Visit note: exhibition fitter, talking bust

The customer fits out science centres, school halls and reception areas. They want a life-size talking bust with a back-projected face. The head turns and nods, and the voice comes from a loudspeaker in the chest. It will greet people, answer questions and give short lessons. They expect to take 20 a year. It is a middle-priced product: it has to look finished, but nobody pays for show engineering.

**Looks and size**
- A glossy white shop-window torso without arms, no visible seam, no holes in the face.
- At most 720 mm tall and 550 mm wide. The foot gets 450 x 320 mm of counter.
- At most 6 kg, so one person can place it.

**Movement**
- Turn at least 40° each way; nod at least 15° down and 10° up; reach 100°/s.
- The head must not flop when the power goes off.

**Use**
- Indoors, through an eight-hour opening day. The face must read in ordinary room light.
- It stands free on a staffed desk. Where the public can reach it, it may be fixed to the counter.
- Visitors will lean on the top of the head with 100 N, or force it against its end of travel with 6 N m about either axis.
- At least 10 mm between head and neck at all times, for children's fingers.

**Connections**
- The customer's computer does the recognition and draws the face. It offers one HDMI and one USB lead.
- Supply is 12 V, 50 W at most.
- The bust must see and hear the person in front of it.

**Service**
- Their technician has hand tools only, and must be able to change boards and drives on site.

**Our side**
We are a small exhibit workshop. Twenty a year will not pay for metal moulds, and one fitter builds each bust.

**Design reasoning**

## What the visitor does to it

Two loads size the structure: 100 N down on the head and 6 N m about either axis. I take the 100 N up to 60 mm off the nod axis, because there it also makes the full 6 N m. The moving head is about 0.62 kg, with its centre 42 mm behind the nod axis, since the optics sit at the back.

## Where the picture is made

A projector in the chest would keep the head light. But the picture would slide over the face at every nod, and the beam would need the neck's middle, where the cables go. So mask, mirror, lens and projector all ride in the head.

Shining straight forward from the back of the head leaves about 160 mm from lens to brow. Standing the projector up and folding the beam with a mirror gives about 215 mm, so the lens works at gentler angles. A 50 mm cube projector of 100 lm shines up through a 180° fisheye onto a 70 x 100 mm front-coated mirror. If half the light reaches the mask's 0.05 m², that is 1,000 lux on its back.

The camera sits under the chin, in a notch in the mask's rim. Two microphones sit behind 2 mm holes at the sides of the head. The face stays whole.

## A torso that does not carry the head

The skin could carry the neck, but formed sheet varies in thickness and shape, and the bearings would follow it. Instead a 20 x 40 mm aluminium profile stands on the base and carries the neck. At 60 mm ahead of the pan axis, 100 N puts 100 N x (60 + 42) mm = 10.2 N m into it. Even with a third of a solid bar's section modulus, 889 mm³, that is 11 MPa. With the base screwed down, a level push on the forehead that makes 6 N m about the nod axis is worse: 32 N x 0.57 m = 18 N m at the column's foot, or 21 MPa. 6063-T6 yields at about 170 MPa. The 5 mm neck plate keeps at least 33 mm of width beside its column screws, so 10.2 N m is at most 74 MPa there; 5052-H32 yields at about 190 MPa.

The torso is then a cover. A laminated shell means long hand work for each bust. Two ABS halves, vacuum-formed over raised tools to a 4 mm wall, suit 20 a year. They part at y = 0, and the stumps' faces have 2° of draft. Two sintered nylon strips line up the halves from inside. Epoxy, filler and white lacquer hide the seam. Four beech blocks hold the foot; 7 mm holes in the base let each block move to meet the skin.

## Turning the head

Hanging the head on a servo's own output would put 6 N m on bearings about a centimetre apart, some 600 N in a plastic case. A servo beside the neck with a belt leaves the shaft's end free, but adds pulleys and a tensioner. I put a standard servo directly under a hollow shaft, and let the cables in by a window above it.

The shaft runs in two 6805 bearings with centres 57 mm apart, so 6 N m is 105 N on each. The level push of 32 N puts 170 N on the upper one; its static rating is over 2 kN. The servo's horn centres in the shaft's end, and a brass key passes the torque. The servo floats 0.7 mm sideways on its screws before it is tightened, and the key has 1.5 mm of end play, so the servo carries no thrust from the head.

A 4 mm pin in an arc slot stops the shaft 3° beyond the 45° limit. At 23 mm radius, 6 N m is 261 N, which bends the pin to about 100 MPa; even soft steel takes about 250 MPa before it yields.

## Nodding, and staying put

A second servo sits in a 3 mm aluminium yoke and drives a 2 mm cradle through its horn. A 624 bearing carries the other side. Only the horn locates the head sideways; the idler's journal slides.

Level, the head pulls back with 0.62 x 9.81 x 0.042 = 0.26 N m. A counterweight 50 mm in front would be half a kilogram, in the way of the beam. A torsion spring of 1.8 mm wire does it instead. At 9.5 N mm per degree and 26° of winding it gives 0.25 N m level, rising to 0.39 N m at 15° up, where the head needs about as much.

The servo then mainly accelerates the head. With 0.014 kg m² brought to 120°/s in 0.2 s, that is 0.15 N m against 0.65 N m rated and 2 N m at stall. Pan has no gravity load and the same servo.

Rubber pads on the neck cover stop the nod. They meet the cradle 51 mm above the axis, so 6 N m is about 118 N. Four screws clamp the head shell to the cradle through brass sleeves. At 1.5 kN each, friction of 0.2 and 10.5 mm from their centre, they hold 12.6 N m.

## Making twenty a year

- **Sheet aluminium:** neck plate, servo plate, yoke, cradle, board tray and connector panel are laser-cut, and bent where needed. Critical holes are drilled in jigs.
- **Turned parts:** bearing housing, pan shaft and idler housing are aluminium 6061. The two white pivot ends are stainless steel.
- **Sintered nylon:** head shell (2 mm wall), optics carrier, mirror holder, neck cover, window liner and cable guides have shapes that would otherwise need moulds.
- **Mask:** clear PETG, vacuum-formed to 1.2 mm and sprayed inside with projection paint.
- **Base:** 22 mm plywood, routed and varnished.
- **Chest ring:** turned and chrome-plated. It clamps the loudspeaker on foam squeezed from 3 to 2 mm.

Servos, bearings, projector, lens, mirror, fan, loudspeaker, camera and USB modules are bought.

## Seven leads through a turning neck

The head's leads make a 9 mm bundle. It climbs through two guides on the column, hangs in a slack bow, and enters the 20 mm bore through a nylon liner that turns with the shaft. Six of them cross the nod axis side by side; the seventh ends at the nod servo. Each is tied on both sides of every axis that it crosses, so no plug feels the motion.

## Building it and getting back in

Feet, blocks, column and connector panel go on the base first. The pan drive is built on its plate and screwed to the column, then come yoke, idler and nod servo. The harness is threaded and the torso lowered over the neck. Boards follow from below, then spring, neck cover, cradle, head and mask.

The boards sit on a tray that drops out of the base. Through the same opening the pan servo comes out with head and torso in place. The nod servo is slower: it slides out sideways below the neck's rim, so head, cradle, neck cover and torso come off first, and its lead is drawn out through the pan shaft.

## Against the brief

- **Height, width, foot:** met; about 650 mm, under 500 mm, 372 x 274 mm.
- **Mass:** met by estimate, 5.2 kg.
- **Travel and speed:** met by design; 45° each way, 20° down, 15° up, 120°/s. Speed to be tested with the cables in.
- **Head stays put unpowered:** spring and weight agree on paper; to be tested.
- **100 N and 6 N m:** met for column, neck plate, pan bearings and stop pin, as worked above. The column's screws in the plywood, the yoke and cradle, the nod servo's output, the printed shell and lugs, and the servos' gears when the head is forced are to be tested.
- **Finger room:** met at the shell's edge, chin and camera, about 12.6 mm at the stops. Missed at the two pivot ends, which pass 3.5 mm above the neck's rim; they follow the rim as the head turns, so that gap never closes. Missed at the cradle's cheeks too, which reach 4 mm below the rim and pass about 5 mm inside it. The rim must come down by 14 mm: the cheeks' ends then lie 10 mm above it and 6 mm inside, which is √(10² + 6²) = 11.7 mm away and leaves a little for a neck trimmed and centred by hand. Missed inside the head too, where the cradle closes on its stops; a finger pushed in through the gap may reach them. The controller backs off when more than 0.9 N m lasts 0.2 s. At the stops that is about 18 N, and up to 39 N before it acts. A stretch-mesh collar from the shell's edge to the neck cover must keep fingers out; whether a pushed finger still reaches the stops through its stretch, and its drag on the nod, the turn and the fan's air, are to be tested.
- **Standing free:** only out of visitors' reach, for it tips easily: 51 N x 0.127 m / 0.6 m is about 11 N on the forehead. A level push that forces the nod against its stop tips a free-standing bust first. For public counters the base has two pilots for fixing screws. Even 6 kg on a 320 mm foot would tip at 59 N x 0.16 m / 0.6 m = 16 N, and forcing the nod takes 6 N m / 0.19 m = 32 N, so a staffed desk within visitors' reach needs those screws too, which the brief allows.
- **Supply:** 12 V met. With both servos stalled the loads take 46 W, which leaves 4 W for converter losses; to be tested. At a usual 90% they draw 51 W, a miss, so each servo's converter must be limited to 2 A: (46 - 2 x 0.6 x 6.8) W / 0.9 = 42 W. The 39 N at a finger then falls to about 30 N. The controller backs a stalled axis off after 0.2 s, and cuts its supply if the stall lasts 1 s.
- **Face in room light:** to be tested. The beam covers an estimated 92% of the mask; rim and crown stay dark.
- **Eight-hour day:** a 40 mm fan cools the projector; heat and servo wear to be tested.
- **Looks and leads:** met; a filled seam, a whole face, one HDMI and one USB socket. Two torso screws and the chest ring's four show at the front, and four small screws at the sides of the mask's rim.
- **Sight and hearing:** a camera and two microphones are fitted; hearing over the fan is to be tested.
- **Service with hand tools:** met, with the nod servo as the long job.
- **Middle price:** not costed; the parts and the one fitter's hours must be added up before release. No made piece needs a metal mould.

## Open points

- The model below still lacks the lower rim, the collar and the 2 A limit.
- The first two and the missing costing hold up its release; the limit can be set on the first board.
- The fixing screws are bought to suit each counter's thickness.

design.py (build123d, millimetres) builds the pieces and their assembly, and ends with product, the parts list, where each made piece names the folder of its shop programs. Its other words: bodies: what moves as one, the first standing still; joins: how the copies of a body hold; joints: a tree, each at 0 in the pose drawn; holds_by: the pair that keeps a setting, or hand, or load; springs: their two ends; cables: drawn only; order: each copy with the way it comes from, and how far; show: about six seconds of the product at work; in_place: wound, tied or threaded where it sits; yearly: how many are made in a year; spec: the ratings, loads, sizes and flows of such a product; drives: what moves each axis. Part 1 of 4:

FILE: design.py
"""Talking bust: a face projected on a mask from behind, a neck that pans and nods, and a loudspeaker in the chest."""
import functools
import math

from build123d import *


# ---- Axes
NOD_Z = 410  # the nod axis crosses the pan axis at the two pivot screws
PAN_POSE = 5
PAN_RANGE, NOD_DOWN, NOD_UP = 45, 20, 15  # the controller's limits
OVERRUN = 3  # the stops lie this far beyond the limits

# ---- Base
BASE_L, BASE_W, BASE_T, BASE_EDGE = 372, 274, 22, 3
FOOT_D, FOOT_H, FOOT_SEAT, FOOT_X, FOOT_Y, FOOT_END = 12, 6, 2.2, 60, 127, 172  # six rubber feet near the rim
FIXING_Y = 118  # pilots for two 4 mm screws through a counter, where it stands among visitors
DECK = FOOT_H + BASE_T
BLOCK_L, BLOCK_T, BLOCK_H, BLOCK_R = 50, 26, 30, 60  # blocks that the torso is screwed to
BLOCK_PITCH, BLOCK_SCREW_IN, BLOCK_IN, BLOCK_HOLE = 26, 14, 4.7, 7  # wide holes in the base let each block be set to the shell
HATCH_X, HATCH_NOSE, HATCH_Y, HATCH_R = 99, 64, (13, -45, -91), 8  # the opening for boards and pan servo
TRAY_X, TRAY_NOSE, TRAY_Y, TRAY_SCREW_X, TRAY_SCREW_IN = 103, 57, (29, -46, -107), (85, 45), 6  # the tray that closes it from below
LOUVRE_W, LOUVRE_L, LOUVRE_PITCH, LOUVRE_COUNT = 4, 40, 12, 7  # air slots under the control board
TORSO_SCREW_Y, TORSO_SCREW_Z, TORSO_SCREW_DIP = 58, 45, 5
PILOT, PILOT_DEEP = {2.2: 1.6, 2.9: 2.0, 3.5: 2.5, 4: 2.8}, {2.9: 12, 4: 17}  # pilot drills in wood
CLEAR = {2.2: 2.5, 2.5: 2.9, 3: 3.4, 3.5: 4.0, 4: 4.5, 5: 5.5}  # clearance holes

# ---- Torso: chest and back are bonded over two inner strips where it is widest, and the seam is filled and lacquered over
NECK_R, NECK_TOP, THROAT_R = 54, 403, 55.5
TORSO_WALL, TRIM_GAP = 4, 0.1  # each half is trimmed this much short of the base
SEAM_GAP = 0.15  # the bond line between them
STRIP_T, BOND_LINE = 4, 0.08  # the strips, as thick as the wall that they line up, and the epoxy under them
STRIP_LAPS = [(12, DECK + 20), (12, 110), (15, 140), (15, 260), (12, 300), (12, NECK_TOP - 20)]  # a strip's lap on each half, and the height: widest round the stump
TRUNK_STEP = 25  # one row every 25 from the floor: half width, depth of chest, depth of back, fullness
TRUNK = [(154, 105, 100, 2.3), (154, 105, 100, 2.3), (154, 105, 100, 2.3), (163, 105, 101, 2.35), (175, 106, 103, 2.4),
         (183, 108, 105, 2.45), (189, 111, 107, 2.4), (196, 112, 108, 2.3), (203, 104, 107, 2.2), (210, 90, 104, 2.1),
         (216, 76, 97, 2), (204, 63, 86, 1.9), (135, 52, 72, 1.9), (75, 49, 60, 2), (52, 51, 54, 2), *[(NECK_R, NECK_R, NECK_R, 2)] * 3]
ARM_X, ARM_Z, ARM_WIDE, ARM_DEEP, ARM_UP, ARM_DOWN = 187, 202, 63, 61, 60, 80  # the ball of the shoulder
STUMP_X, STUMP_LEAN = 239, 23  # the flat face that closes it
STUMP_DRAFT = 2  # it falls away from the seam, so that each half leaves its tool
PEC_HIGH = 16
PEC_EDGE = [(z,) for z in (122, 92, 78, 72, 73, 81, 100, 135, 180, 230)]  # lower edge of the chest muscle, from the middle outward
CHEST_MARKS = [  # x, z, length, width, slant, height
    (98, 277, 46, 13, 6, 4),  # collar bone
    (92, 296, 28, 11, -4, -2),  # hollow over it
    (143, 240, 34, 22, -65, -6),  # hollow in front of the shoulder
    (168, 170, 45, 18, -65, -2.5),  # fold of the armpit
    (28, 344, 40, 13, 68, 4),  # neck muscle
    (0, 322, 16, 12, 90, -1.5),  # pit of the throat
    (0, 360, 16, 14, 90, 1.5),  # larynx
    (0, 50, 60, 14, 90, -2),  # middle line of the belly
    (120, 98, 7, 7, 0, 3),  # nipple
]
BACK_MARKS = [(0, 190, 100, 22, 90, -6), (78, 195, 60, 42, 75, 6)]  # spine and shoulder blade
SECTIONS = [  # the loft's sections: half width, height at the side, height in the middle
    (154, DECK, DECK), (154, 52, 52), (165, 76, 74), (176, 100, 96), (186, 120, 120), (203, 127, 144), (220, 146, 162), (234, 178, 178), (246, 210, 194),
    (232, 242, 210), (203, 266, 226), (165, 283, 246), (124, 300, 268), (86, 320, 292), (60, 340, 320), (54, 361, 352), (54, 382, 380), (54, NECK_TOP, NECK_TOP)]
SEAT_Y, SEAT_Z, SEAT_LEAN = -84, 241, 27  # the loudspeaker's flat seat
BACK_Y, NOTCH_W, NOTCH_H, NOTCH_R = 94, 126, 50, 5  # flat and notch for the connector panel
VENT_D, VENT_PITCH, VENT_COUNT, VENT_Z = 6, 12, 9, (262, 274)

# ---- Loudspeaker and trim ring
SPEAKER_W, SPEAKER_PITCH = 102, 81.5
SPEAKER_CUT, SPEAKER_TRAY, SPEAKER_DEEP, SPEAKER_SHEET, MAGNET_D = 94, 21, 37, 0.8, 60
PAD_R, CONE_R, CAP_R = 45, 36, 14.5  # the black pad ring's bore, the cone, the dust cap
RING_R, RING_BORE_R, RING_H, RING_STEP_R, RING_STEP_H, RING_BEAD = 68, 51, 8.5, 64, 5, 3
RING_SHOULDER, RING_CHAMFER = 2.5, 1.5
RING_SKIRT_R, RING_LIFT = 63.5, 0.1  # the skirt lands on the chest before the foam is squeezed too far
GASKET_R, GASKET_T, GASKET_FITTED = 63, 3, 2  # foam, squeezed by a third
BACKING_R, BACKING_T, BACKING_SCREW_X = 66, 15, 56

# ---- Column, boards and panel
COLUMN_Y, COLUMN_W, COLUMN_T, PLATE_Z, PLATE_T = 42, 40, 20, 290, 5  # 20 x 40 profile with slots of 5, and the neck plate on it
SLOT_W, SLOT_LIP, SLOT_DEEP, CORE_X, CORE_TAP = 5.2, 1.8, 6.3, 10, 16
ANGLE_H, ANGLE_FOOT, ANGLE_W, ANGLE_T, ANGLE_HOLES, ANGLE_SCREW_X, ANGLE_PITCH = 60, 40, 40, 4, (15, 50), 14, 26
TAG_L, TAG_T = 15, 0.5  # the tag that ties the frame to the supply's minus
GUIDE_X, GUIDE_Z, GUIDE_BORE, GUIDE_GAP, GUIDE_EYE_T, GUIDE_T, GUIDE_SCREW_UP = -42, (130, 175), 22, 4.5, 6, 4, 14  # cable guides
POST_W, POST_Y, POST_H = 5, (11, 14), 8  # the post that the head's cables are tied to
TIE_W, TIE_T, TIE_HOLE, TIE_PITCH, TIE_Z, LANE_Y = 2.5, 1, 3.5, 7, -22, -6  # they are tied to the yoke as well
LEADS = {  # those cables: diameter (of a pair, over both wires), and x and y in the bundle; over the nod axis all but the last lie in a row, in this order
    "camera": (2.5, -2.8, -1.3), "fan": (2.4, -2.9, 1.3), "right microphone": (2, -0.4, 0.3), "video": (3.5, 0, -2.7), "projector": (3, 2.8, -0.9),
    "left microphone": (2, 2.2, 1.9), "nod": (2.2, -0.2, 3)}
BUNDLE_R, HARNESS_BEND_R = 4.5, 12
WASHER_T = {3: 0.5, 4: 1, 5: 1}
BOARD_Y, BOARD_L, BOARD_W, BOARD_T, BOARD_EDGE, BOARD_CORNER, SPACER_H = -52, 120, 70, 1.6, 5, 3, 10
SOCKETS = {"supply": (43, 28), "pan": (26, 29), "nod": (3, 29), "projector": (-20, 29), "fan": (-30, 29), "speaker": (-43, 29), "audio": (-53, 19), "usb": (-45, -29)}
TERMINAL_PITCH, PLUG_PITCH = 3.96, 2.5  # VH and XH plugs
UNIT_X, UNIT_Y, UNIT_L, UNIT_W, UNIT_EDGE, UNIT_SOCKETS = 80, -16, 30, 50, 3.5, (-13.5, -4.5, 4.5, 13.5)  # hub and sound interface
SHEET_T, BEND_R = 2, 2  # panel, tray and cradle
PANEL_W, PANEL_H, PANEL_FOOT, PANEL_Y, PANEL_SCREWS, PANEL_SCREW_IN = 136, 58, 23, 88, (-39, 0, 39), 17
PORT_Z, VIDEO_X, USB_X, SWITCH_X, JACK_X, PORT_PITCH = 28, -50, -28, 28, 50, 28
VIDEO_CUT, USB_CUT, SWITCH_CUT, JACK_CUT = (7, 16), (12, 13), (13, 19.2), 12.2  # HDMI A, USB B, rocker and barrel socket

# ---- Pan drive
BEARING_6805, BEARING_624 = (25, 37, 7, 28.8), (4, 13, 5, 6.9)  # bore, outside, width, inner ring
HOUSING_TOP, HOUSING_D, HOUSING_WAIST, HOUSING_FLANGE_D, HOUSING_FLANGE_T = 357, 46, 34, 64, 8
HOUSING_PCD, SPIGOT_D, SPIGOT_H, COLLAR_D, COLLAR_H = 55, 42, 2, 56, 10
LEAD_IN = 0.5  # chamfer on turned ends and seats
TIGHT, SEAT_UNDER = 0.02, 0.012  # interference of the stop pin and of the bearings' seats (M7)
JOURNAL_UNDER = 0.012  # the journals slide into their bearings (g6)
SHAFT_BORE, SHAFT_FLANGE_D, SHAFT_FLANGE_T, SHOULDER_D, SHOULDER_H, SHAFT_FREE_D = 20, 56, 6, 28, 1, 24.9
CLIP_T, CLIP_GROOVE_D, CLIP_GROOVE_W = 1.2, 23.9, 1.3  # DIN 471 25 x 1.2
STOP_R, STOP_SLOT_W, STOP_SLOT_DEEP, STOP_PIN_D = 23, 5, 4.5, 4  # pin in an arc slot
WINDOW_Z, WINDOW_W, WINDOW_L, WINDOW_R = 275, 18, 24, 5  # the cables enter the shaft by a window above the servo
BEVEL_X, BEVEL_L, BEVEL_R = 7, 13, 1  # the chamfer that blunts the window's sides starts this far from the axis
LINER_T, LINER_Z, LINER_WRAP, LINER_TIE_Z = 2, (-19, 15), 75, (-17, 13)  # the window's liner is a saddle, tied to the shaft below and above it
LINER_RIM_X = 5.5  # the sides of its rim end this far from the axis, in a blunt edge about 1 thick
SPOUT_LEAN, SPOUT_L, SPOUT_HOOD, SPOUT_TIE, SPOUT_FLARE, SPOUT_SLIT = 45, 25, 8, 17, 2, 4  # the cables are tied into its spout, and bend only beyond its bell mouth
KEY_L, KEY_W, KEY_T, KEY_BORE, KEY_PLAY, HORN_PLAY = 24, 10, 5, 6, 0.05, 0.2  # the servo's horn centres in the shaft's end, and a key on it drives a cross slot
END_PLAY = 1.5  # over horn and key, so that the servo never bears on the shaft
PLATE_HALF, PLATE_CORNER = 34, 8
PILLAR_X, PILLAR_Y, PILLAR_L, PILLAR_AF, PILLAR_TAP = (0, 26), 26, 50, 5.5, 8  # the pan servo's plate hangs from the neck plate on four M3 standoffs
SINK_D, SUNK_HEAD_D = 7, 6.72  # their upper screws, ISO 10642 M3, centre them, and two lie under the housing's flange
SHELF_X, SHELF_END, SHELF_EDGE, SHELF_T, SHELF_CORNER = (-23, 43), 12, 5, 4, 5  # that plate tapers to both ends
SERVO_PLAY = {"pan": 1.6, "nod": 0.3}  # in its window: the shaft centres the pan servo, the window the nod servo
SERVO_L, SERVO_W, SERVO_AXIS, SERVO_UP, SERVO_DOWN = 40.4, 20, 10.1, 10, 26.7  # standard servo
SERVO_EARS, SERVO_EAR_T, SERVO_HOLES, SERVO_HOLE, SPLINE_D, SPLINE_TOP, SPLINE_TAP = 54.5, 2.5, (49.5, 10), 4.4, 5.9, 15.4, 4.8
SERVO_LEAD, RELIEF_W, RELIEF_H, RELIEF_OUT = 22.7, 6, 3.5, 3  # its lead leaves this far under the ears, through a moulded strain relief
LEAD_NOTCH = [(6.8, 3.4), (4.6, 8)]  # width and depth of the yoke's stepped notch: for that relief, and for the lead folded back beyond it
EAR_SHIFT = (0.3, 0.4)  # the two screws beside it stand further out in the ears' wide holes, which leaves their threads a wall of 1.5
HORN_D, HORN_T, HORN_TOP, HORN_PCD = 20, 3, 17, 14  # 25-tooth disc horn

# ---- Nod joint, about the nod axis
PIVOT_D, PIVOT_END, PIVOT_EDGE = 7, 62, 1
DRIVER_SLOT_W, DRIVER_SLOT_DEEP = 1, 1.2
YOKE_X, YOKE_W, YOKE_TOP, YOKE_KNEE, YOKE_TIP, YOKE_HOLE, YOKE_PITCH = 25, 38, 28, 10, 30, 24, 26
YOKE_T, YOKE_BEND_R = 3, 4
IDLER_D, IDLER_T, IDLER_PITCH, IDLER_LIP_D, IDLER_HUB_D, IDLER_L = 36, 4, 28, 9, 20, 13
IDLER_SPIGOT_D, IDLER_SPIGOT_H, SPIGOT_PLAY = 12, 2.5, 0.04
AXLE_COLLAR_D, AXLE_COLLAR_T, AXLE_THREAD_D, AXLE_THREAD, AXLE_L = 10, 1.5, 5, 4.5, 13  # its journal floats 1.5 each way in the bearing
CRADLE_W, CRADLE_H, CRADLE_NUTS, PIVOT_THREAD = 22, 52, (22, 43), 7.5
SOCKET_T, SOCKET_X, SOCKET_Z, SOCKET_PLAY, PAD_W = 3, 34, 25, 0.4, 12  # a socket of the head shell sits on each corner of the cradle and keys on its edges
SLEEVE_D, SLEEVE_L, SLEEVE_HEAD_D, SLEEVE_HEAD_T = 6, 4, 7.5, 0.8  # the shell's screws clamp brass sleeves to the cheeks, and no nylon
CLOSE_M3, CLINCH_D, CLINCH_M5_D = 3.2, 4.2, 6.4
COVER_R, COVER_X, COVER_WALL, COVER_SKIRT, COVER_SCREW_Y, COVER_SCREW_Z, COVER_GRIP = 45.5, (-35, 38.5), 2.4, 22, 10, 23, 4.5
LUG_X, LUG_W, LUG_TOP, BUMPER_D, BUMPER_T = 14, 16, 55, 8, 3
PRINT_PLAY = 0.3  # a side, where a printed piece slides over another
COIL_R, COIL_WIRE, COIL_TURNS, COIL_PITCH, COIL_X, COIL_EXIT = 12, 1.8, 2.5, 2, -33.5, 30  # the spring that balances the head: 9.5 N mm a degree
COIL_WOUND, HOOK_R, HOOK_END, TANG_IN, TANG_HOLE = 26, 3, -46, 3.8, 2  # wound so far with the head level, it gives 0.25 N m

# ---- Head; mask and shell are laid out on the rim's plane: x across, v up from the chin, h forward
MASK_LONG, MASK_LEAN, CHIN_Y, CHIN_Z = 263, 18, -80, -15
MASK_WALL, SHELL_WALL, LIP_H, LIP_T, LIP_GAP, PAD_GAP, SEAM, FLANGE_H = 1.2, 2, 4, 1.6, 0.6, 0.25, 0.5, 3
FINGER_GAP, BEAD_R = 13, 3  # the shell's lower edge is a round bead; it, the chin and the camera stay a finger's width from the neck at both stops of the nod
FACE_STEP = 30  # one row every 30 from the chin: half width at the rim, half width of the skull, depth of the face
FACE = [(66, 80, 72), (69, 79, 71), (72, 77, 70), (73, 75, 71), (74, 75, 75), (77, 77, 81), (81, 80, 85), (82, 81, 87), (81, 80, 88), (78, 78, 88)]
FACE_FULL, FACE_SET_BACK = 2.15, 7
FACE_MARKS = [  # x, v, length, width, slant, height
    (0, 77, 14, 13, 90, 10),  # tip of the nose
    (0, 98, 24, 11, 90, 6.5),  # its bridge
    (11, 73, 10, 9, 0, 3),  # its wing
    (33, 118, 22, 14, 8, -4.5),  # eye hollow
    (28, 140, 30, 12, 0, 1.2),  # brow
    (44, 90, 20, 20, 0, 2),  # cheek
    (0, 42, 28, 18, 0, 1.5),  # mouth
    (0, 16, 20, 14, 0, 2),  # chin
]
SKULL_DEEP, SKULL_RISE, SKULL_FULL = 172, 0.15, 2.3
MASK_SCREW_V, MASK_SCREW_H = (130, 239), 5
CAMERA_W, CAMERA_DROP = 13, 1.5
CAMERA_H, CAMERA_T, CAMERA_EDGE, CAMERA_FRONT, CAMERA_LEAD = 12, 5, 1.5, 6, 8  # it lies wholly before the rim's plane, and its lead leaves at the side
CHIN_NOTCH_PLAY, CHIN_NOTCH_R, CHIN_NOTCH_DEEP = 0.5, 1, 5  # the notch for it in the underside of the mask's rim
MIC_D, MIC_H, MIC_X, MIC_Y, MIC_Z = 9.7, 4.5, 63.5, 15, 105
BOOT_D, BOOT_H, BOOT_FLOOR, BOOT_SQUEEZE = 12.7, 7, 1.5, 0.2  # each microphone lies in a silicone boot with a closed back
FAN_S, FAN_T, FAN_PITCH, FAN_BORE, FAN_Y, FAN_Z = 40, 10, 32, 37.4, 120, 112
FAN_GASKET_T, FAN_WASHER_T = 1.5, 1  # the fan floats between a silicone gasket and rubber washers
PROJECTOR_W, PROJECTOR_H, PROJECTOR_Z, BEAM_Y = 50, 48, 40, 69  # a cube on its side
FOCUS_D, FOCUS_T, FOCUS_Z, FOCUS_HOLE = 12, 3, 76, 9  # its slotted focus wheel faces a hole in the back of the head
PLUG_X, PLUG_Z, PLUG_OUT, PLUG_L = (-17, -4), 64, 10, 16  # angled video and supply plugs, which face the mask
LENS_D, LENS_H, BARREL_D, BARREL_H, LENS_Z = 30, 17, 20, 6, 89  # fisheye
MIRROR_Z, MIRROR_LEAN, MIRROR_W, MIRROR_UP, MIRROR_DOWN, MIRROR_T = 140, 47, 70, 76, 24, 2
HOLDER_T, HOLDER_BOSS, SPRING_L, BRACKET_T, RIB_H = 2.5, 9, 8, 4, 9
ADJUSTERS = [(0, -42), (-16, 8), (16, 8)]  # the mirror's three sprung screws
SPRING_D, SPRING_WIRE, SPRING_FREE = 5, 0.6, 11
CARRIER_T, CARRIER_X, CARRIER_Y, CARRIER_Z, CLAMP_Y, ARM_IN = 4, 41, 80, (68, 108), 53, 23
CLAMP_W = 20  # over both jaws of the fisheye's clamp, so that its screw's point stays inside
INSERT_D, INSERT_L = {2.5: 3.5, 3: 4}, 4
BED_X, BED_Z, BED_T, BED_TIE_Z, BED_END = -20, 29, 3, 33.5, 2  # the row of leads is tied to a bed on the carrier, so that no plug feels the nod
CLEAT_L, CLEAT_WALL, CLEAT_PLAY, CLEAT_MOUTH = 4, 1, 0.3, 0.7  # the thin leads run on in printed cleats, whose mouth is this part of the lead
WALL_CLEATS = {"camera": [(-1, 16, 62), (-1, -22, 62), (-1, -52, 34)], "fan": [(-1, 58, 68), (-1, 88, 88)],  # side, y and z on the shell's wall
               "right microphone": [(-1, 32, 80)], "left microphone": [(1, 32, 80)]}
LIP_CLEAT_V, CARRIER_CLEAT_Z = 22, 57  # one more on the lip for the camera, and one on the carrier for the left microphone

UP, DOWN = (Align.CENTER, Align.CENTER, Align.MIN), (Align.CENTER, Align.CENTER, Align.MAX)
SIDES = (1, -1)


def sin(degrees):
    return math.sin(math.radians(degrees))


def cos(degrees):
    return math.cos(math.radians(degrees))


def grid(dx, dy):
    return [(sx * dx / 2, sy * dy / 2) for sx in SIDES for sy in SIDES]


def facing(at, way):
    """A place whose z points that way."""
    return Location(Plane(at, z_dir=way))


PLATE_TOP = PLATE_Z + PLATE_T
HOUSING_FOOT = PLATE_TOP - SPIGOT_H
SHAFT_TOP = HOUSING_TOP + SHOULDER_H + SHAFT_FLANGE_T
SHELF_TOP = PLATE_Z - PILLAR_L
PAN_SERVO_Z = SHELF_TOP - SHELF_T - SERVO_EAR_T
SHAFT_END = PAN_SERVO_Z + HORN_TOP - HORN_T
KEY_SLOT_DEEP = HORN_T + KEY_T + END_PLAY
PILLARS = [(x, side * PILLAR_Y) for x in PILLAR_X for side in SIDES]
COLUMN_FACE = COLUMN_Y - COLUMN_T / 2
STOP_SWING = PAN_RANGE + OVERRUN - math.degrees((STOP_SLOT_W - STOP_PIN_D) / 2 / STOP_R)
SERVO_MID = SERVO_AXIS - SERVO_L / 2
SERVO_SCREWS = [(SERVO_MID + x, y) for x, y in grid(*SERVO_HOLES)]
NOD_SCREWS = [(x + EAR_SHIFT[0], y + math.copysign(EAR_SHIFT[1], y)) if x > 0 else (x, y) for x, y in SERVO_SCREWS]
HORN_SCREWS = [point for side in SIDES for point in ((0, side * HORN_PCD / 2), (side * HORN_PCD / 2, 0))]
CRADLE_SCREWS = HORN_SCREWS[:3]  # the fourth would lie behind the neck's rim
KEY_SCREWS = HORN_SCREWS[::2]
HOUSING_SCREWS = grid(*[HOUSING_PCD * sin(45)] * 2)
YOKE_FLOOR = SHAFT_TOP - NOD_Z
CHEEK_X = YOKE_X + HORN_TOP
PIVOT_L = PIVOT_END - CHEEK_X - SHEET_T
PAD_X = CHEEK_X + SHEET_T
COIL_START = -COIL_EXIT - 360 * COIL_TURNS  # degrees from the top toward the nape
COIL_LEG = (CRADLE_W / 2 + COIL_WIRE / 2 + COIL_R * sin(COIL_EXIT)) / cos(COIL_EXIT)
TANG = (COIL_R * sin(COIL_START) - HOOK_R * cos(COIL_START), COIL_R * cos(COIL_START) + HOOK_R * sin(COIL_START))  # y and z of the end in the idler housing
HOOK = (CRADLE_W / 2 + COIL_WIRE / 2, COIL_R * cos(COIL_EXIT) + COIL_LEG * sin(COIL_EXIT))  # and of the end behind the cradle's cheek
TANG_END = TANG_IN - YOKE_X - IDLER_T
OPENING_TIP = Vector(0, -20, CRADLE_H)
TRIPOD_Z = PROJECTOR_Z + PROJECTOR_H / 2
PLUG_Y, PLUG_END = BEAM_Y - PROJECTOR_W / 2 - PLUG_OUT / 2, PLUG_Z - PLUG_L / 2 - 2
MIC_BACK = MIC_X + BOOT_FLOOR
ROW = [d for d, _, _ in LEADS.values()][:-1]
ROW_W = sum(ROW)
LANES = {name: sum(ROW[:k]) + d / 2 for k, (name, d) in enumerate(zip(LEADS, ROW))}  # from the row's edge
BED_Y = PLUG_Y + max(ROW) / 2
BUNDLE_Y = POST_Y[0] - BUNDLE_R
SPOUT_R = BUNDLE_R + PRINT_PLAY
CARRIER_SCREWS = [(side * CARRIER_X, z) for z in CARRIER_Z for side in SIDES]
BOARD_HOLES = grid(BOARD_L - 2 * BOARD_EDGE, BOARD_W - 2 * BOARD_EDGE)
UNIT_HOLES = grid(UNIT_L - 2 * UNIT_EDGE, UNIT_W - 2 * UNIT_EDGE)
SPACERS = [(x, y + BOARD_Y) for x, y in BOARD_HOLES] + [(side * UNIT_X + x, UNIT_Y + y) for side in SIDES for x, y in UNIT_HOLES]
FEET = grid(2 * FOOT_X, 2 * FOOT_Y) + [(side * FOOT_END, 0) for side in SIDES]
FIXINGS = [(0, side * FIXING_Y) for side in SIDES]
ANGLE_SCREWS = [(x, COLUMN_Y + y) for x, y in grid(COLUMN_W + 2 * ANGLE_SCREW_X, ANGLE_PITCH)]
TRAY_SCREWS = [(side * x, y) for x, y in zip(TRAY_SCREW_X, (TRAY_Y[0] - TRAY_SCREW_IN, TRAY_Y[2] + TRAY_SCREW_IN)) for side in SIDES]
BACKING_SCREWS = [(side * BACKING_SCREW_X, 0) for side in SIDES]
BLOCK_SCREWS = [(side * BLOCK_PITCH / 2, -BLOCK_SCREW_IN) for side in SIDES]
TIE_HOLES = [(LANE_Y + side * TIE_PITCH / 2, TIE_Z) for side in SIDES]
VENTS = [((k - VENT_COUNT // 2) * VENT_PITCH, z) for z in VENT_Z for k in range(VENT_COUNT)]
BLOCK_PILOT = facing((0, BLOCK_IN, TORSO_SCREW_Z - DECK), (0, cos(TORSO_SCREW_DIP), -sin(TORSO_SCREW_DIP)))
RING_BACK = GASKET_FITTED + SPEAKER_SHEET
RING_SCREWS = grid(SPEAKER_PITCH, SPEAKER_PITCH)
SEAT = Plane((0, SEAT_Y, SEAT_Z), (1, 0, 0), (0, -cos(SEAT_LEAN), sin(SEAT_LEAN)))
RIM = Plane((0, CHIN_Y, CHIN_Z), (1, 0, 0), (0, -cos(MASK_LEAN), sin(MASK_LEAN)))
MIRROR = Plane((0, BEAM_Y, MIRROR_Z), (1, 0, 0), (0, sin(MIRROR_LEAN), cos(MIRROR_LEAN)))  # its z points away from the beam
SPOUT = Plane((-(SHAFT_FREE_D + SHAFT_BORE) / 4, 0, 0), (0, -1, 0), (-sin(SPOUT_LEAN), 0, -cos(SPOUT_LEAN)))  # about the window's middle; its z points out and down
CARRIER_CLEAT = Plane((PROJECTOR_W / 2 + CARRIER_T / 2, BED_Y, CARRIER_CLEAT_Z), (0, 1, 0), (1, 0, 0))
NOD_SERVO = Plane((YOKE_X, 0, 0), (0, 0, 1), (1, 0, 0))
LUGS = [Rot(NOD_DOWN + OVERRUN, 0, 0) * facing((LUG_X, -CRADLE_W / 2 - BUMPER_T, CRADLE_H - SHEET_T / 2), (0, 1, 0)),
        Rot(-NOD_UP - OVERRUN, 0, 0) * facing((LUG_X, CRADLE_W / 2 + BUMPER_T, CRADLE_H - SHEET_T / 2), (0, -1, 0))]
COVER_SEATS = [facing((YOKE_X, side * COVER_SCREW_Y, COVER_SCREW_Z), (1, 0, 0)) for side in SIDES]
PAN_SERVO = Pos(0, 0, PAN_SERVO_Z) * Rot(0, 0, 180)
TURNED = Rot(0, 0, PAN_POSE)
HEAD = Pos(0, 0, NOD_Z) * TURNED


# ---------------------------------------------------------------- the sculpted skins

def fair(rows, at):
    """The fair curve that the rows control, at a row number."""
    k = math.floor(at)
    t, u = at - k, 1 - (at - k)
    near = [rows[min(max(k + i, 0), len(rows) - 1)] for i in (-1, 0, 1, 2)]
    return [(u ** 3 * a + (4 - 6 * t * t + 3 * t ** 3) * b + (4 - 6 * u * u + 3 * u ** 3) * c + t ** 3 * d) / 6 for a, b, c, d in zip(*near)]


def ease(value, start, end):
    """Runs softly from 0 at start to 1 at end."""
    t = min(max((value - start) / (end - start), 0), 1)
    return t ** 3 * (10 + t * (6 * t - 15))


def blend(a, b, width):
    """Two bodies, joined by a blend."""
    return min(a, b) - (max(width - abs(a - b), 0) / width) ** 3 * width / 6


def oval(offsets, radii, full):
    """How far a point lies outside an oval body; full is 2 for an ellipse, more for a fuller one."""
    size = sum(abs(o / r) ** full for o, r in zip(offsets, radii)) ** (1 / full) + 1e-9
    return (size - 1) / (math.hypot(*(abs(o / r / size) ** (full - 1) / r for o, r in zip(offsets, radii))) + 1e-9)


def relief(marks, x, z):
    """The height of the swellings and hollows at a place; those off the middle come in pairs."""
    return sum(high * math.exp(-((dx * cos(slant) + (z - z0) * sin(slant)) / long) ** 2 - (((z - z0) * cos(slant) - dx * sin(slant)) / wide) ** 2)
               for x0, z0, long, wide, slant, high in marks for dx in ((x - x0, -x - x0) if x0 else (x,)))


def torso_form(x, y, z):
    """How far a point lies outside the torso: trunk and shoulders with their muscles, the stumps' faces, and two flat seats."""
    x, front = abs(x), y < 0
    proud = relief(CHEST_MARKS if front else BACK_MARKS, x, z)
    if front:
        edge, = fair(PEC_EDGE, math.hypot(x, 5) / TRUNK_STEP)
        proud += PEC_HIGH * ease(z - edge, -20, 36) * ease(z, 270, 110) * ease(x, 230, 100) * (1 - 0.55 * math.exp(-math.hypot(x, 6) / 20))
    deep = abs(y) - proud * ease(abs(y), 0, 50) * ease(z, NECK_TOP - 3, NECK_TOP - 43)
    wide, chest, back, full = fair(TRUNK, z / TRUNK_STEP)
    slope = (fair(TRUNK, (z + 1) / TRUNK_STEP)[0] - wide) * min(x / wide, 1) ** 2
    trunk = oval((x, deep), (wide, chest if front else back), full) / math.hypot(1, slope)
    arm = oval((x - ARM_X, deep, z - ARM_Z), (ARM_WIDE, ARM_DEEP, ARM_UP if z > ARM_Z else ARM_DOWN), 2.25)
    stump = (x - STUMP_X) * cos(STUMP_LEAN) - (z - ARM_Z) * sin(STUMP_LEAN) + (math.hypot(y, 2) - 10) * sin(STUMP_DRAFT)
    body = -blend(-blend(trunk, arm, 12 + 30 * ease(z, 125, 200)), -stump, 11)
    if front:
        seat = (SEAT_Y - y) * cos(SEAT_LEAN) + (z - SEAT_Z) * sin(SEAT_LEAN)
        return body + (seat - body) * ease(math.hypot(x, (z - SEAT_Z) / cos(SEAT_LEAN)), RING_R + 26, RING_R - 2) * ease(-y, 0, 35)
    return body + (y - BACK_Y - body) * ease(x, PANEL_W / 2 + 40, PANEL_W / 2) * ease(z, DECK + PANEL_H + 50, DECK + PANEL_H) * ease(y, 0, 35)


def mask_form(x, v, h):
    """The face: an egg, cut off just before its widest section, so that it leaves its tool."""
    wide, _, deep = fair(FACE, v / FACE_STEP)
    proud = relief(FACE_MARKS, abs(x), v) * ease(h, 0, 30)
    return oval((x, v - MASK_LONG / 2, h + FACE_SET_BACK - proud), (wide, MASK_LONG / 2, deep), FACE_FULL)


def skull_form(x, v, h):
    """The back of the head, which runs on from the mask's rim."""
    v /= 1 - SKULL_RISE * h / MASK_LONG
    rim, behind, deep = fair(FACE, v / FACE_STEP)
    wide = rim + (behind - rim) * ease(-h, 0, 70)
    across = abs(x / wide) ** FACE_FULL + abs(2 * v / MASK_LONG - 1) ** FACE_FULL + (FACE_SET_BACK / deep) ** FACE_FULL
    return ((across ** (SKULL_FULL / FACE_FULL) + abs(h / SKULL_DEEP) ** SKULL_FULL) ** (1 / SKULL_FULL) - 1) * wide


def spot(form, path, inside=0.5, outside=1.5):
    """Where a path leaves a form: the point, and the way that the surface faces there."""
    for _ in range(22):
        middle = (inside + outside) / 2
        inside, outside = (inside, middle) if form(*path(middle)) > 0 else (middle, outside)
    x, y, z = path(inside)
    way = [form(x + a, y + b, z + c) - form(x - a, y - b, z - c) for a, b, c in ((0.01, 0, 0), (0, 0.01, 0), (0, 0, 0.01))]
    return Vector(x, y, z), Vector(*way).normalized()


@functools.cache
def torso_lines(count=76, half=58):
    """Half sections of the torso, closer together on the chest; they dip and rise at the sides to cross the shoulders squarely."""
    rows = [[2 * a - b for a, b in zip(*SECTIONS[:2])], *SECTIONS, [2 * a - b for a, b in zip(*SECTIONS[:-3:-1])]]
    turns = [180 * i / half - 17 * sin(180 * i / half) for i in range(half + 1)]
    lines = []
    for k in range(count):
        wide, side, middle = fair(rows, 1 + (len(SECTIONS) - 1) * k / (count - 1))
        deep = fair(TRUNK, middle / TRUNK_STEP)[2]
        lines.append([spot(torso_form, lambda r: (r * wide * sin(a), -r * deep * cos(a), middle + (side - middle) * (r * sin(a)) ** 4)) for a in turns])
    return lines


@functools.cache
def head_line(form, rise, deep, top, half, h=0):
    """A half section of mask or skull, rise degrees from the rim toward its top, which lies at v = top and h = deep."""
    mid, wide = MASK_LONG / 2, FACE[len(FACE) // 2][0]
    return [spot(form, lambda r: (r * wide * sin(a) * cos(rise), mid + r * ((top - mid) * sin(rise) - mid * cos(a) * cos(rise)), h + r * deep * sin(rise)))
            for a in (180 * i / half for i in range(half + 1))]


def section(line, inset, flat=None):
    """A closed section, inset from the skin; flat is a plane that it is laid into."""
    half = [point - way * inset for point, way in line]
    if flat:
        half = [point.project_to_plane(flat) for point in half]
    points = half[::-1] + [Vector(-p.X, p.Y, p.Z) for p in half[1:-1]]
    return Wire([Edge.make_spline(points, periodic=True, parameters=list(range(len(points) + 1)))])


def skin(lines, inset, first, last):
    return Solid.make_loft([section(lines[0], inset, first), *(section(line, inset) for line in lines[1:-1]), section(lines[-1], inset, last)])


@functools.cache
def torso_body(inset):
    return skin(torso_lines(), inset, Plane.XY.offset(DECK), Plane.XY.offset(NECK_TOP))


@functools.cache
def dome(form, inset, deep, top, count, half):
    lines = [head_line(form, 89.5 * k / (count - 1), deep, top, half) for k in range(count)]
    (point, way), = head_line(form, 90, deep, top, 1)[:1]
    return skin(lines, inset, Plane.XY, Plane(point - way * inset, z_dir=way))


def mask_body(inset):
    return dome(mask_form, inset, 80, 100, 44, 44)


def skull_body(inset):
    return dome(skull_form, inset, -SKULL_DEEP, 140, 24, 24).moved(RIM.location)


def rim_body(form, inset, levels):
    """A slice of mask or skull beside the rim."""
    return Solid.make_loft([section(head_line(form, 0, 0, 0, 24, h), inset, Plane.XY.offset(h)) for h in levels]).moved(RIM.location)


@functools.cache
def torso_screws():
    """The four screws round the torso's foot: each on the skin, its z outward."""
    places = []
    for side in SIDES:
        for y in (-TORSO_SCREW_Y, TORSO_SCREW_Y):
            point, way = spot(torso_form, lambda r: (side * r, y, TORSO_SCREW_Z), 100, 200)
            out = Vector(way.X, way.Y).normalized()
            places.append(Plane(point, (-out.Y, out.X, 0), out * cos(TORSO_SCREW_DIP) - Vector(0, 0, sin(TORSO_SCREW_DIP))))
    return places


@functools.cache
def block_places():
    """Each block stands against the inside of the torso's foot, its y outward."""
    places = []
    for screw in torso_screws():
        foot = Plane((screw.origin.X, screw.origin.Y, DECK), -screw.x_dir, (0, 0, 1))
        places.append(foot.location * Pos(0, -BLOCK_IN))
    return places


def block_screws():
    return [tuple((place * Pos(x, y)).position)[:2] for place in block_places() for x, y in BLOCK_SCREWS]


@functools.cache
def mask_screws():
    return [facing(*spot(mask_form, lambda r: (side * r, v, MASK_SCREW_H), 0, 100)) for v in MASK_SCREW_V for side in SIDES]


def neck_room(point):
    """How near a point of the head comes to the neck at the stops of the nod."""
    swung = [point.rotate(Axis.X, swing) for swing in (NOD_DOWN + OVERRUN, -NOD_UP - OVERRUN)]
    return min(math.hypot(max(math.hypot(p.X, p.Y) - NECK_R, 0), max(p.Z + NOD_Z - NECK_TOP, 0)) for p in swung)


@functools.cache
def neck_opening(count=20):
    """The middle of the bead on one side of the shell's opening, from the chin to the nape; under the chin it ends at the flange."""
    def on_skull(turn, rise):
        way = Vector(sin(turn) * sin(rise), -cos(turn) * sin(rise), -cos(rise))
        point, out = spot(skull_form, lambda r: tuple(RIM.to_local_coords(OPENING_TIP + way * r)), 0, 200)
        return RIM.from_local_coords(point - out * (BEAD_R - 0.5))

    points = []
    for turn in (180 * k / count for k in range(count + 1)):
        near, far = 0, 70
        for _ in range(14):
            point = on_skull(turn, rise := (near + far) / 2)
            clear = neck_room(point) > FINGER_GAP + BEAD_R or RIM.to_local_coords(point).Z > -FLANGE_H - 0.5
            near, far = (near, rise) if clear else (rise, far)
        points.append(point)
    return points


def off_bed(lead):
    """Where a lead leaves the bed, above its tie; the thin ones first clear the carrier's floor."""
    return Vector(BED_X + LANES[lead], BED_Y - LEADS[lead][0] / 2, BED_TIE_Z + (10 if lead in WALL_CLEATS else 6))


@functools.cache
def cleats(lead):
    """The cleats of a thin lead in the shell, in its order: each with its z along the lead and its x toward the wall."""
    lift = LEADS[lead][0] / 2 + CLEAT_WALL
    seats = [(SHELL_WALL, spot(skull_form, lambda r: tuple(RIM.to_local_coords(Vector(side * r, y, z))), 0, 100)) for side, y, z in WALL_CLEATS[lead]]
    if lead == "camera":
        seats.append((MASK_WALL + LIP_GAP + LIP_T, spot(mask_form, lambda r: (-r, LIP_CLEAT_V, LIP_H / 2), 0, 100)))
    middles = [RIM.from_local_coords(point - out * (wall + lift)) for wall, (point, out) in seats]
    outs = [RIM.from_local_coords(out) - RIM.origin for _, (_, out) in seats]
    end = {"camera": RIM.from_local_coords((0, 0, LIP_H)), "fan": Vector(-FAN_S / 2, FAN_Y, FAN_Z - FAN_S / 2)}.get(lead, Vector(math.copysign(MIC_X, middles[0].X), MIC_Y, MIC_Z))
    line = [off_bed(lead), *middles, end]
    ways = [after - before for before, after in zip(line, line[2:])]
    return [Plane(middle, out, way - out * way.dot(out)) for middle, out, way in zip(middles, outs, ways)]


def cleat(place, lead):
    """An open eye that a lead is pressed into; its foot ends in the wall."""
    r = (LEADS[lead][0] + CLEAT_PLAY) / 2
    with BuildPart() as eye:
        with BuildSketch(place):
            Circle(r + CLEAT_WALL)
            Rectangle(r + CLEAT_WALL + LIP_T / 2, 2 * (r + CLEAT_WALL), align=(Align.MIN, Align.CENTER))
            Circle(r, mode=Mode.SUBTRACT)
            Rectangle(2 * r + CLEAT_WALL, CLEAT_MOUTH * LEADS[lead][0], align=(Align.MAX, Align.CENTER), mode=Mode.SUBTRACT)
        extrude(amount=CLEAT_L / 2, both=True)
    return eye.part


def vent_places():
    return [spot(torso_form, lambda r: (x, r, z), 40, 140) for x, z in VENTS]


# ---------------------------------------------------------------- made pieces: base and torso

def base_pilots():
    """The pilot holes in the base's top."""
    return [*ANGLE_SCREWS, *[(x, PANEL_Y - PANEL_SCREW_IN) for x in PANEL_SCREWS]]


def hatch_outline(wide, nose, levels):
    """A rectangle with its front corners cut off, to pass between the torso's blocks."""
    right = list(zip((wide, wide, nose), levels))
    with BuildSketch() as outline:
        Polygon(*[(-x, y) for x, y in right], *reversed(right), align=None)
        fillet(outline.vertices(), HATCH_R)
    return outline.sketch


def make_base():  # the plywood oval that carries everything
    hatch = hatch_outline(HATCH_X, HATCH_NOSE, HATCH_Y)
    with BuildPart() as base:
        with BuildSketch():
            SlotOverall(BASE_L, BASE_W)
        extrude(amount=BASE_T)
        fillet(base.edges().group_by(Axis.Z)[-1], BASE_EDGE)
        extrude(hatch, amount=BASE_T, mode=Mode.SUBTRACT)
        with Locations(*[(x, y, BASE_T) for x, y in base_pilots()]):
            Cylinder(PILOT[4] / 2, PILOT_DEEP[4], align=DOWN, mode=Mode.SUBTRACT)
        with Locations(*FEET, *TRAY_SCREWS):
            Cylinder(PILOT[2.9] / 2, PILOT_DEEP[2.9], align=UP, mode=Mode.SUBTRACT)
        with Locations(*FIXINGS):
            Cylinder(PILOT[4] / 2, PILOT_DEEP[4], align=UP, mode=Mode.SUBTRACT)
        with Locations(*block_screws()):
            Cylinder(BLOCK_HOLE / 2, BASE_T, align=UP, mode=Mode.SUBTRACT)
    return base.part


def make_board_tray():  # it carries the three boards and closes the base from below
    outline = hatch_outline(TRAY_X, TRAY_NOSE, TRAY_Y)
    with BuildPart() as tray:
        with BuildSketch():
            add(outline)
            with Locations((0, BOARD_Y)):
                with GridLocations(LOUVRE_PITCH, 0, LOUVRE_COUNT, 1):
                    SlotOverall(LOUVRE_L, LOUVRE_W, rotation=90, mode=Mode.SUBTRACT)
            with Locations(*TRAY_SCREWS):
                Circle(CLEAR[3] / 2, mode=Mode.SUBTRACT)
            with Locations(*SPACERS):
                Circle(CLINCH_D / 2, mode=Mode.SUBTRACT)  # M3 self-clinching standoffs
        extrude(amount=SHEET_T)
    return tray.part


def block_outline():
    with BuildSketch() as outline:
        with Locations((0, -BLOCK_R)):
            Circle(BLOCK_R)
        Rectangle(BLOCK_L, BLOCK_T, align=(Align.CENTER, Align.MAX), mode=Mode.INTERSECT)
        fillet([v for v in outline.vertices() if abs(v.X) > BLOCK_L / 4], 3)
    return outline.sketch


def make_torso_block():  # the torso is screwed to four of these
    outline = block_outline()
    with BuildPart() as block:
        extrude(outline, amount=BLOCK_H)
        with Locations(*BLOCK_SCREWS):
            Cylinder(PILOT[4] / 2, PILOT_DEEP[4], align=UP, mode=Mode.SUBTRACT)
        with Locations(BLOCK_PILOT):
            Cylinder(PILOT[2.9] / 2, BLOCK_T + 2 * BLOCK_IN, align=DOWN, mode=Mode.SUBTRACT)
    return block.part


@functools.cache
def torso_half(side):
    """The chest (-1) or the back (1), as formed and trimmed, with the holes for its two screws."""
    outside, inside = torso_body(0), torso_body(TORSO_WALL)
    with BuildPart() as half:
        add(outside)
        add(inside, mode=Mode.SUBTRACT)
        split(bisect_by=Plane((0, side * SEAM_GAP / 2, 0), z_dir=(0, side, 0)))
        split(bisect_by=Plane.XY.offset(DECK + TRIM_GAP))
        with Locations(*[place for place in torso_screws() if place.origin.Y * side > 0]):
            Cylinder(CLEAR[3] / 2, 4 * TORSO_WALL, mode=Mode.SUBTRACT)
    return half.part


def make_torso():
    half = torso_half(-1)
    with BuildPart() as torso:
        add(half)
        with Locations(SEAT):
            Cylinder(SPEAKER_CUT / 2, 4 * TORSO_WALL, mode=Mode.SUBTRACT)
            with Locations(*RING_SCREWS):
                Cylinder(CLEAR[3.5] / 2, 4 * TORSO_WALL, mode=Mode.SUBTRACT)
            with Locations(*BACKING_SCREWS):  # under the trim ring
                Cylinder(CLEAR[2.2] / 2, 4 * TORSO_WALL, mode=Mode.SUBTRACT)
    return torso.part


def make_torso_back():  # it has the notch for the connector panel, and vents
    half = torso_half(1)
    with BuildPart() as back:
        add(half)
        with BuildSketch(Plane.XZ.offset(-BACK_Y)):
            with Locations((0, DECK)):
                RectangleRounded(NOTCH_W, 2 * NOTCH_H, NOTCH_R)
        extrude(amount=2 * TORSO_WALL, both=True, mode=Mode.SUBTRACT)
        with Locations(*[facing(point, way) for point, way in vent_places()]):
            Cylinder(VENT_D / 2, 4 * TORSO_WALL, mode=Mode.SUBTRACT)
    return back.part


@functools.cache
def make_seam_strip_left():  # bonded into the chest first, it stands out as a tongue that lines up the back and laps the seam
    outside, inside = torso_body(TORSO_WALL + BOND_LINE), torso_body(TORSO_WALL + BOND_LINE + STRIP_T)
    with BuildPart() as strip:
        with BuildSketch(Plane.YZ):
            Polygon(*STRIP_LAPS, *[(-y, z) for y, z in reversed(STRIP_LAPS)], align=None)
        extrude(amount=2 * STUMP_X)
        add(outside, mode=Mode.INTERSECT)
        add(inside, mode=Mode.SUBTRACT)
    return strip.part


def make_seam_strip_right():
    left = make_seam_strip_left()
    with BuildPart() as strip:
        mirror(left, about=Plane.YZ)
    return strip.part


def ring_profile():
    with BuildSketch() as profile:
        Polygon((RING_BORE_R, RING_BACK), (RING_SKIRT_R, RING_BACK), (RING_SKIRT_R, RING_LIFT), (RING_R, RING_LIFT), (RING_R, RING_STEP_H),
                (RING_STEP_R, RING_STEP_H), (RING_STEP_R, RING_H), (RING_BORE_R, RING_H), align=None)
        corner = lambda r, h: profile.vertices().sort_by_distance((r, h, 0))[0]
        fillet(corner(RING_R, RING_STEP_H), RING_BEAD)
        fillet(corner(RING_STEP_R, RING_H), RING_SHOULDER)
        chamfer(corner(RING_BORE_R, RING_H), RING_CHAMFER)
    return profile.sketch


def make_trim_ring():  # the chrome ring that clamps the loudspeaker's flange to the chest
    profile = Plane.XZ * ring_profile()
    with BuildPart() as ring:
        revolve(profile, Axis.Z)
        with Locations(*[(x, y, RING_H) for x, y in RING_SCREWS]):
            CounterSinkHole(CLEAR[3.5] / 2, 3.5, counter_sink_angle=90)
    return ring.part


def make_gasket():  # foam between the chest and the loudspeaker, at the thickness that it is cut from
    with BuildPart() as gasket:
        with BuildSketch():
            Circle(GASKET_R)
            Circle(SPEAKER_CUT / 2, mode=Mode.SUBTRACT)
            with Locations(*RING_SCREWS):
                Circle(CLEAR[3.5] / 2, mode=Mode.SUBTRACT)
            with Locations(*BACKING_SCREWS):
                Circle(CLEAR[5] / 2, mode=Mode.SUBTRACT)  # room for their heads
        extrude(amount=GASKET_T)
    return gasket.part


def make_backing_ring():  # it takes the trim ring's screws, and stays in the chest on two of its own
    with BuildPart() as ring:
        with BuildSketch():
            Circle(BACKING_R)
            Circle(SPEAKER_CUT / 2, mode=Mode.SUBTRACT)
            with Locations(*RING_SCREWS):
                Circle(PILOT[3.5] / 2, mode=Mode.SUBTRACT)
            with Locations(*BACKING_SCREWS):
                Circle(PILOT[2.2] / 2, mode=Mode.SUBTRACT)
        extrude(amount=BACKING_T)
    return ring.part


# ---------------------------------------------------------------- made pieces: column, boards and panel

def column_section():
    floor, half = -SLOT_DEEP, SLOT_W / 2
    with BuildSketch() as slot:
        Polygon((half, 1), (-half, 1), (-half, -SLOT_LIP), (-5.5, -SLOT_LIP), (-5.5, -3.2), (-half, floor), (half, floor), (5.5, -3.2), (5.5, -SLOT_LIP), (half, -SLOT_LIP), align=None)
    with BuildSketch() as profile:
        RectangleRounded(COLUMN_W, COLUMN_T, 1.5)
        with Locations(*[Pos(x, side * COLUMN_T / 2) * Rot(0, 0, 90 - 90 * side) for x in (-CORE_X, CORE_X) for side in SIDES],
                       *[Pos(side * COLUMN_W / 2, 0) * Rot(0, 0, -90 * side) for side in SIDES]):
            add(slot.sketch, mode=Mode.SUBTRACT)
        right = [(2.7, -8.2), (2.7, -5.8), (6, -2.3), (6, 2.3), (2.7, 5.8), (2.7, 8.2)]
        Polygon(*right, *[(-x, -y) for x, y in right], align=None, mode=Mode.SUBTRACT)
        with Locations((-CORE_X, 0), (CORE_X, 0)):
            Circle(2.1, mode=Mode.SUBTRACT)
    return profile.sketch


def make_column():  # it carries the neck, so that the torso bears no load
    profile = column_section()
    with BuildPart() as column:
        extrude(profile, amount=PLATE_Z - DECK)
        with Locations(*[(side * CORE_X, 0, PLATE_Z - DECK) for side in SIDES]):
            Cylinder(2.5, CORE_TAP, align=DOWN, mode=Mode.SUBTRACT)  # M5
    return column.part

def make_angle_bracket():  # one on each side of the column
    with BuildPart() as bracket:
        with BuildSketch(Plane.XZ):
            Rectangle(ANGLE_FOOT, ANGLE_T, align=Align.MIN)
            Rectangle(ANGLE_T, ANGLE_H, align=Align.MIN)
        extrude(amount=ANGLE_W / 2, both=True)
        with Locations(*[(ANGLE_SCREW_X, side * ANGLE_PITCH / 2, ANGLE_T) for side in SIDES]):
            CounterSinkHole(CLEAR[4] / 2, 4, counter_sink_angle=90)
        with Locations(*[facing((ANGLE_T, 0, z), (1, 0, 0)) for z in ANGLE_HOLES]):
            Cylinder(CLEAR[5] / 2, ANGLE_T, align=DOWN, mode=Mode.SUBTRACT)
    return bracket.part


def make_cable_guide():  # an eye below the pan servo and to one side of it, held by one screw and kept level by a tongue in the column's slot
    half = COLUMN_W / 2 - 3
    with BuildPart() as guide:
        with BuildSketch():
            with Locations((GUIDE_X, 0)):
                Circle(GUIDE_BORE / 2 + 4)
            Polygon((GUIDE_X + GUIDE_BORE / 2, 0), (0, COLUMN_FACE - 1), (-half, COLUMN_FACE - 1), (GUIDE_X, GUIDE_BORE / 2 - 1), align=None)
            with Locations((GUIDE_X, 0)):
                Circle(GUIDE_BORE / 2, mode=Mode.SUBTRACT)
        extrude(amount=GUIDE_EYE_T)
        chamfer(guide.edges().filter_by(GeomType.CIRCLE).filter_by(lambda e: e.radius < GUIDE_BORE / 2 + 1), 0.8)
        with Locations((GUIDE_X, 0)):
            Box(GUIDE_GAP, GUIDE_BORE, 2 * GUIDE_EYE_T, align=(Align.CENTER, Align.MAX, Align.CENTER), mode=Mode.SUBTRACT)  # the cables are laid in from the front
        with Locations((GUIDE_X, sum(POST_Y) / 2, 0)):
            Box(POST_W, POST_Y[1] - POST_Y[0], GUIDE_EYE_T + POST_H, align=UP)
        with Locations((0, COLUMN_FACE - GUIDE_T / 2)):
            Box(2 * half, GUIDE_T, GUIDE_SCREW_UP + 7, align=UP)
        with Locations((-CORE_X, COLUMN_FACE)):
            Box(SLOT_W - 0.4, 2 * SLOT_LIP, GUIDE_SCREW_UP + 7, align=UP)
        with Locations(facing((CORE_X, COLUMN_FACE, GUIDE_SCREW_UP), (0, 1, 0))):
            Cylinder(CLEAR[5] / 2, GUIDE_T, align=DOWN, mode=Mode.SUBTRACT)
    return guide.part


def make_control_board():  # the bare board: converters, servo controller and amplifier
    with BuildPart() as board:
        with BuildSketch():
            RectangleRounded(BOARD_L, BOARD_W, BOARD_CORNER)
            with Locations(*BOARD_HOLES):
                Circle(CLOSE_M3 / 2, mode=Mode.SUBTRACT)
        extrude(amount=BOARD_T)
    return board.part


def panel_cutouts():
    """About the height of the sockets' middles."""
    with BuildSketch() as cutouts:
        for x, size in ((VIDEO_X, VIDEO_CUT), (USB_X, USB_CUT), (SWITCH_X, SWITCH_CUT)):
            with Locations((x, 0)):
                Rectangle(*size)
        with Locations(*[(x, side * PORT_PITCH / 2) for x in (VIDEO_X, USB_X) for side in SIDES]):
            Circle(CLEAR[3] / 2)
        with Locations((JACK_X, 0)):
            Circle(JACK_CUT / 2)
    return cutouts.sketch


def make_connector_panel():  # supply, switch, video and USB, low in the back
    cutouts = Plane.XZ * Pos(0, PORT_Z) * panel_cutouts()
    with BuildPart() as panel:
        with BuildSketch(Plane.YZ) as side:
            Polygon((0, 0), (0, PANEL_H), (-SHEET_T, PANEL_H), (-SHEET_T, SHEET_T), (-PANEL_FOOT, SHEET_T), (-PANEL_FOOT, 0), align=None)
            fillet(side.vertices().sort_by_distance((-SHEET_T, SHEET_T, 0))[0], BEND_R)
            fillet(side.vertices().sort_by_distance((0, 0, 0))[0], BEND_R + SHEET_T)
        extrude(amount=PANEL_W / 2, both=True)
        extrude(cutouts, amount=SHEET_T + 1, both=True, mode=Mode.SUBTRACT)
        with Locations(*[(x, -PANEL_SCREW_IN) for x in PANEL_SCREWS]):
            Cylinder(CLEAR[4] / 2, SHEET_T, align=UP, mode=Mode.SUBTRACT)
    return panel.part


# ---------------------------------------------------------------- made pieces: pan joint

def make_neck_plate():  # it sits on the column and carries the whole pan drive: the bearings above it, the servo below
    with BuildPart() as plate:
        with BuildSketch() as flat:
            tab, back = COLUMN_W / 2 + 2, COLUMN_Y + COLUMN_T / 2
            Polygon((-PLATE_HALF, -PLATE_HALF), (PLATE_HALF, -PLATE_HALF), (PLATE_HALF, PLATE_HALF), (tab, back), (-tab, back), (-PLATE_HALF, PLATE_HALF), align=None)
            fillet(flat.vertices(), PLATE_CORNER)
            Circle(SPIGOT_D / 2 + 0.2, mode=Mode.SUBTRACT)
            with Locations(*HOUSING_SCREWS):
                Circle(CLEAR[4] / 2, mode=Mode.SUBTRACT)
            with Locations((-CORE_X, COLUMN_Y), (CORE_X, COLUMN_Y)):
                Circle(CLEAR[5] / 2, mode=Mode.SUBTRACT)
        extrude(amount=PLATE_T)
        with Locations(*[(x, y, PLATE_T) for x, y in PILLARS]):
            CounterSinkHole(CLEAR[3] / 2, SINK_D / 2, counter_sink_angle=90)
    return plate.part


def servo_window(axis):
    with BuildSketch() as window:
        with Locations((SERVO_MID, 0)):
            RectangleRounded(SERVO_L + SERVO_PLAY[axis], SERVO_W + SERVO_PLAY[axis], 0.5)
        if axis == "pan":  # the key passes it on the horn
            RectangleRounded(KEY_W + 4, KEY_L + 4, 2)
        else:
            with Locations((SERVO_AXIS, 0)):  # the notch that lets its strain relief and lead through
                for wide, deep in LEAD_NOTCH:
                    RectangleRounded(2 * deep, wide, YOKE_T / 2)
    return window.sketch


def make_servo_plate():  # it holds the pan servo under the shaft; the servo's four screws face the base's opening, and it comes out that way
    window, half = Rot(0, 0, 180) * servo_window("pan"), PILLAR_Y + SHELF_EDGE
    rear = [(SHELF_X[1], SHELF_END), (PILLAR_X[1] + SHELF_EDGE, half), (PILLAR_X[0] - SHELF_EDGE, half), (SHELF_X[0], SHELF_END)]
    with BuildPart() as plate:
        with BuildSketch() as flat:
            Polygon(*rear, *[(x, -y) for x, y in reversed(rear)], align=None)
            fillet(flat.vertices(), SHELF_CORNER)
            add(window, mode=Mode.SUBTRACT)
            with Locations(*[(-x, y) for x, y in SERVO_SCREWS]):
                Circle(1.5, mode=Mode.SUBTRACT)  # M3
            with Locations(*PILLARS):
                Circle(CLOSE_M3 / 2, mode=Mode.SUBTRACT)
        extrude(amount=SHELF_T)
    return plate.part


def make_bearing_housing():  # the pan axis's two bearings, and the slot of its stop
    seat, width = BEARING_6805[1] - SEAT_UNDER, BEARING_6805[2]
    long, flange = HOUSING_TOP - HOUSING_FOOT, SPIGOT_H + HOUSING_FLANGE_T
    with BuildPart() as housing:
        with BuildSketch(Plane.XZ) as profile:
            Polygon((seat / 2, 0), (SPIGOT_D / 2, 0), (SPIGOT_D / 2, SPIGOT_H), (HOUSING_FLANGE_D / 2, SPIGOT_H), (HOUSING_FLANGE_D / 2, flange), (HOUSING_D / 2, flange),
                    (HOUSING_D / 2, long - COLLAR_H), (COLLAR_D / 2, long - COLLAR_H), (COLLAR_D / 2, long), (seat / 2, long), (seat / 2, long - width),
                    (HOUSING_WAIST / 2, long - width), (HOUSING_WAIST / 2, width), (seat / 2, width), align=None)
            chamfer([v for v in profile.vertices() if min(v.Y, long - v.Y) < 0.01 or v.X > HOUSING_FLANGE_D / 2 - 0.01], LEAD_IN)
        revolve(axis=Axis.Z)
        with Locations(*HOUSING_SCREWS):
            Cylinder(2, flange, align=UP, mode=Mode.SUBTRACT)  # M4
        with BuildSketch(Plane.XY.offset(long)):
            with BuildLine(mode=Mode.PRIVATE) as swing:
                CenterArc((0, 0), STOP_R, 90 - STOP_SWING, 2 * STOP_SWING)
            SlotArc(swing.edge(), STOP_SLOT_W)
        extrude(amount=-STOP_SLOT_DEEP, mode=Mode.SUBTRACT)
    return housing.part


def shaft_steps():
    """Diameter and upper end of each step, from the shaft's lower end."""
    journal, width = BEARING_6805[0] - JOURNAL_UNDER, BEARING_6805[2]
    steps = [(SHAFT_FREE_D, HOUSING_FOOT - CLIP_GROOVE_W - 2), (journal, HOUSING_FOOT - CLIP_GROOVE_W), (CLIP_GROOVE_D, HOUSING_FOOT), (journal, HOUSING_FOOT + width + 1),
             (SHAFT_FREE_D, HOUSING_TOP - width - 1), (journal, HOUSING_TOP), (SHOULDER_D, HOUSING_TOP + SHOULDER_H), (SHAFT_FLANGE_D, SHAFT_TOP)]
    return [(d, z - SHAFT_END) for d, z in steps]
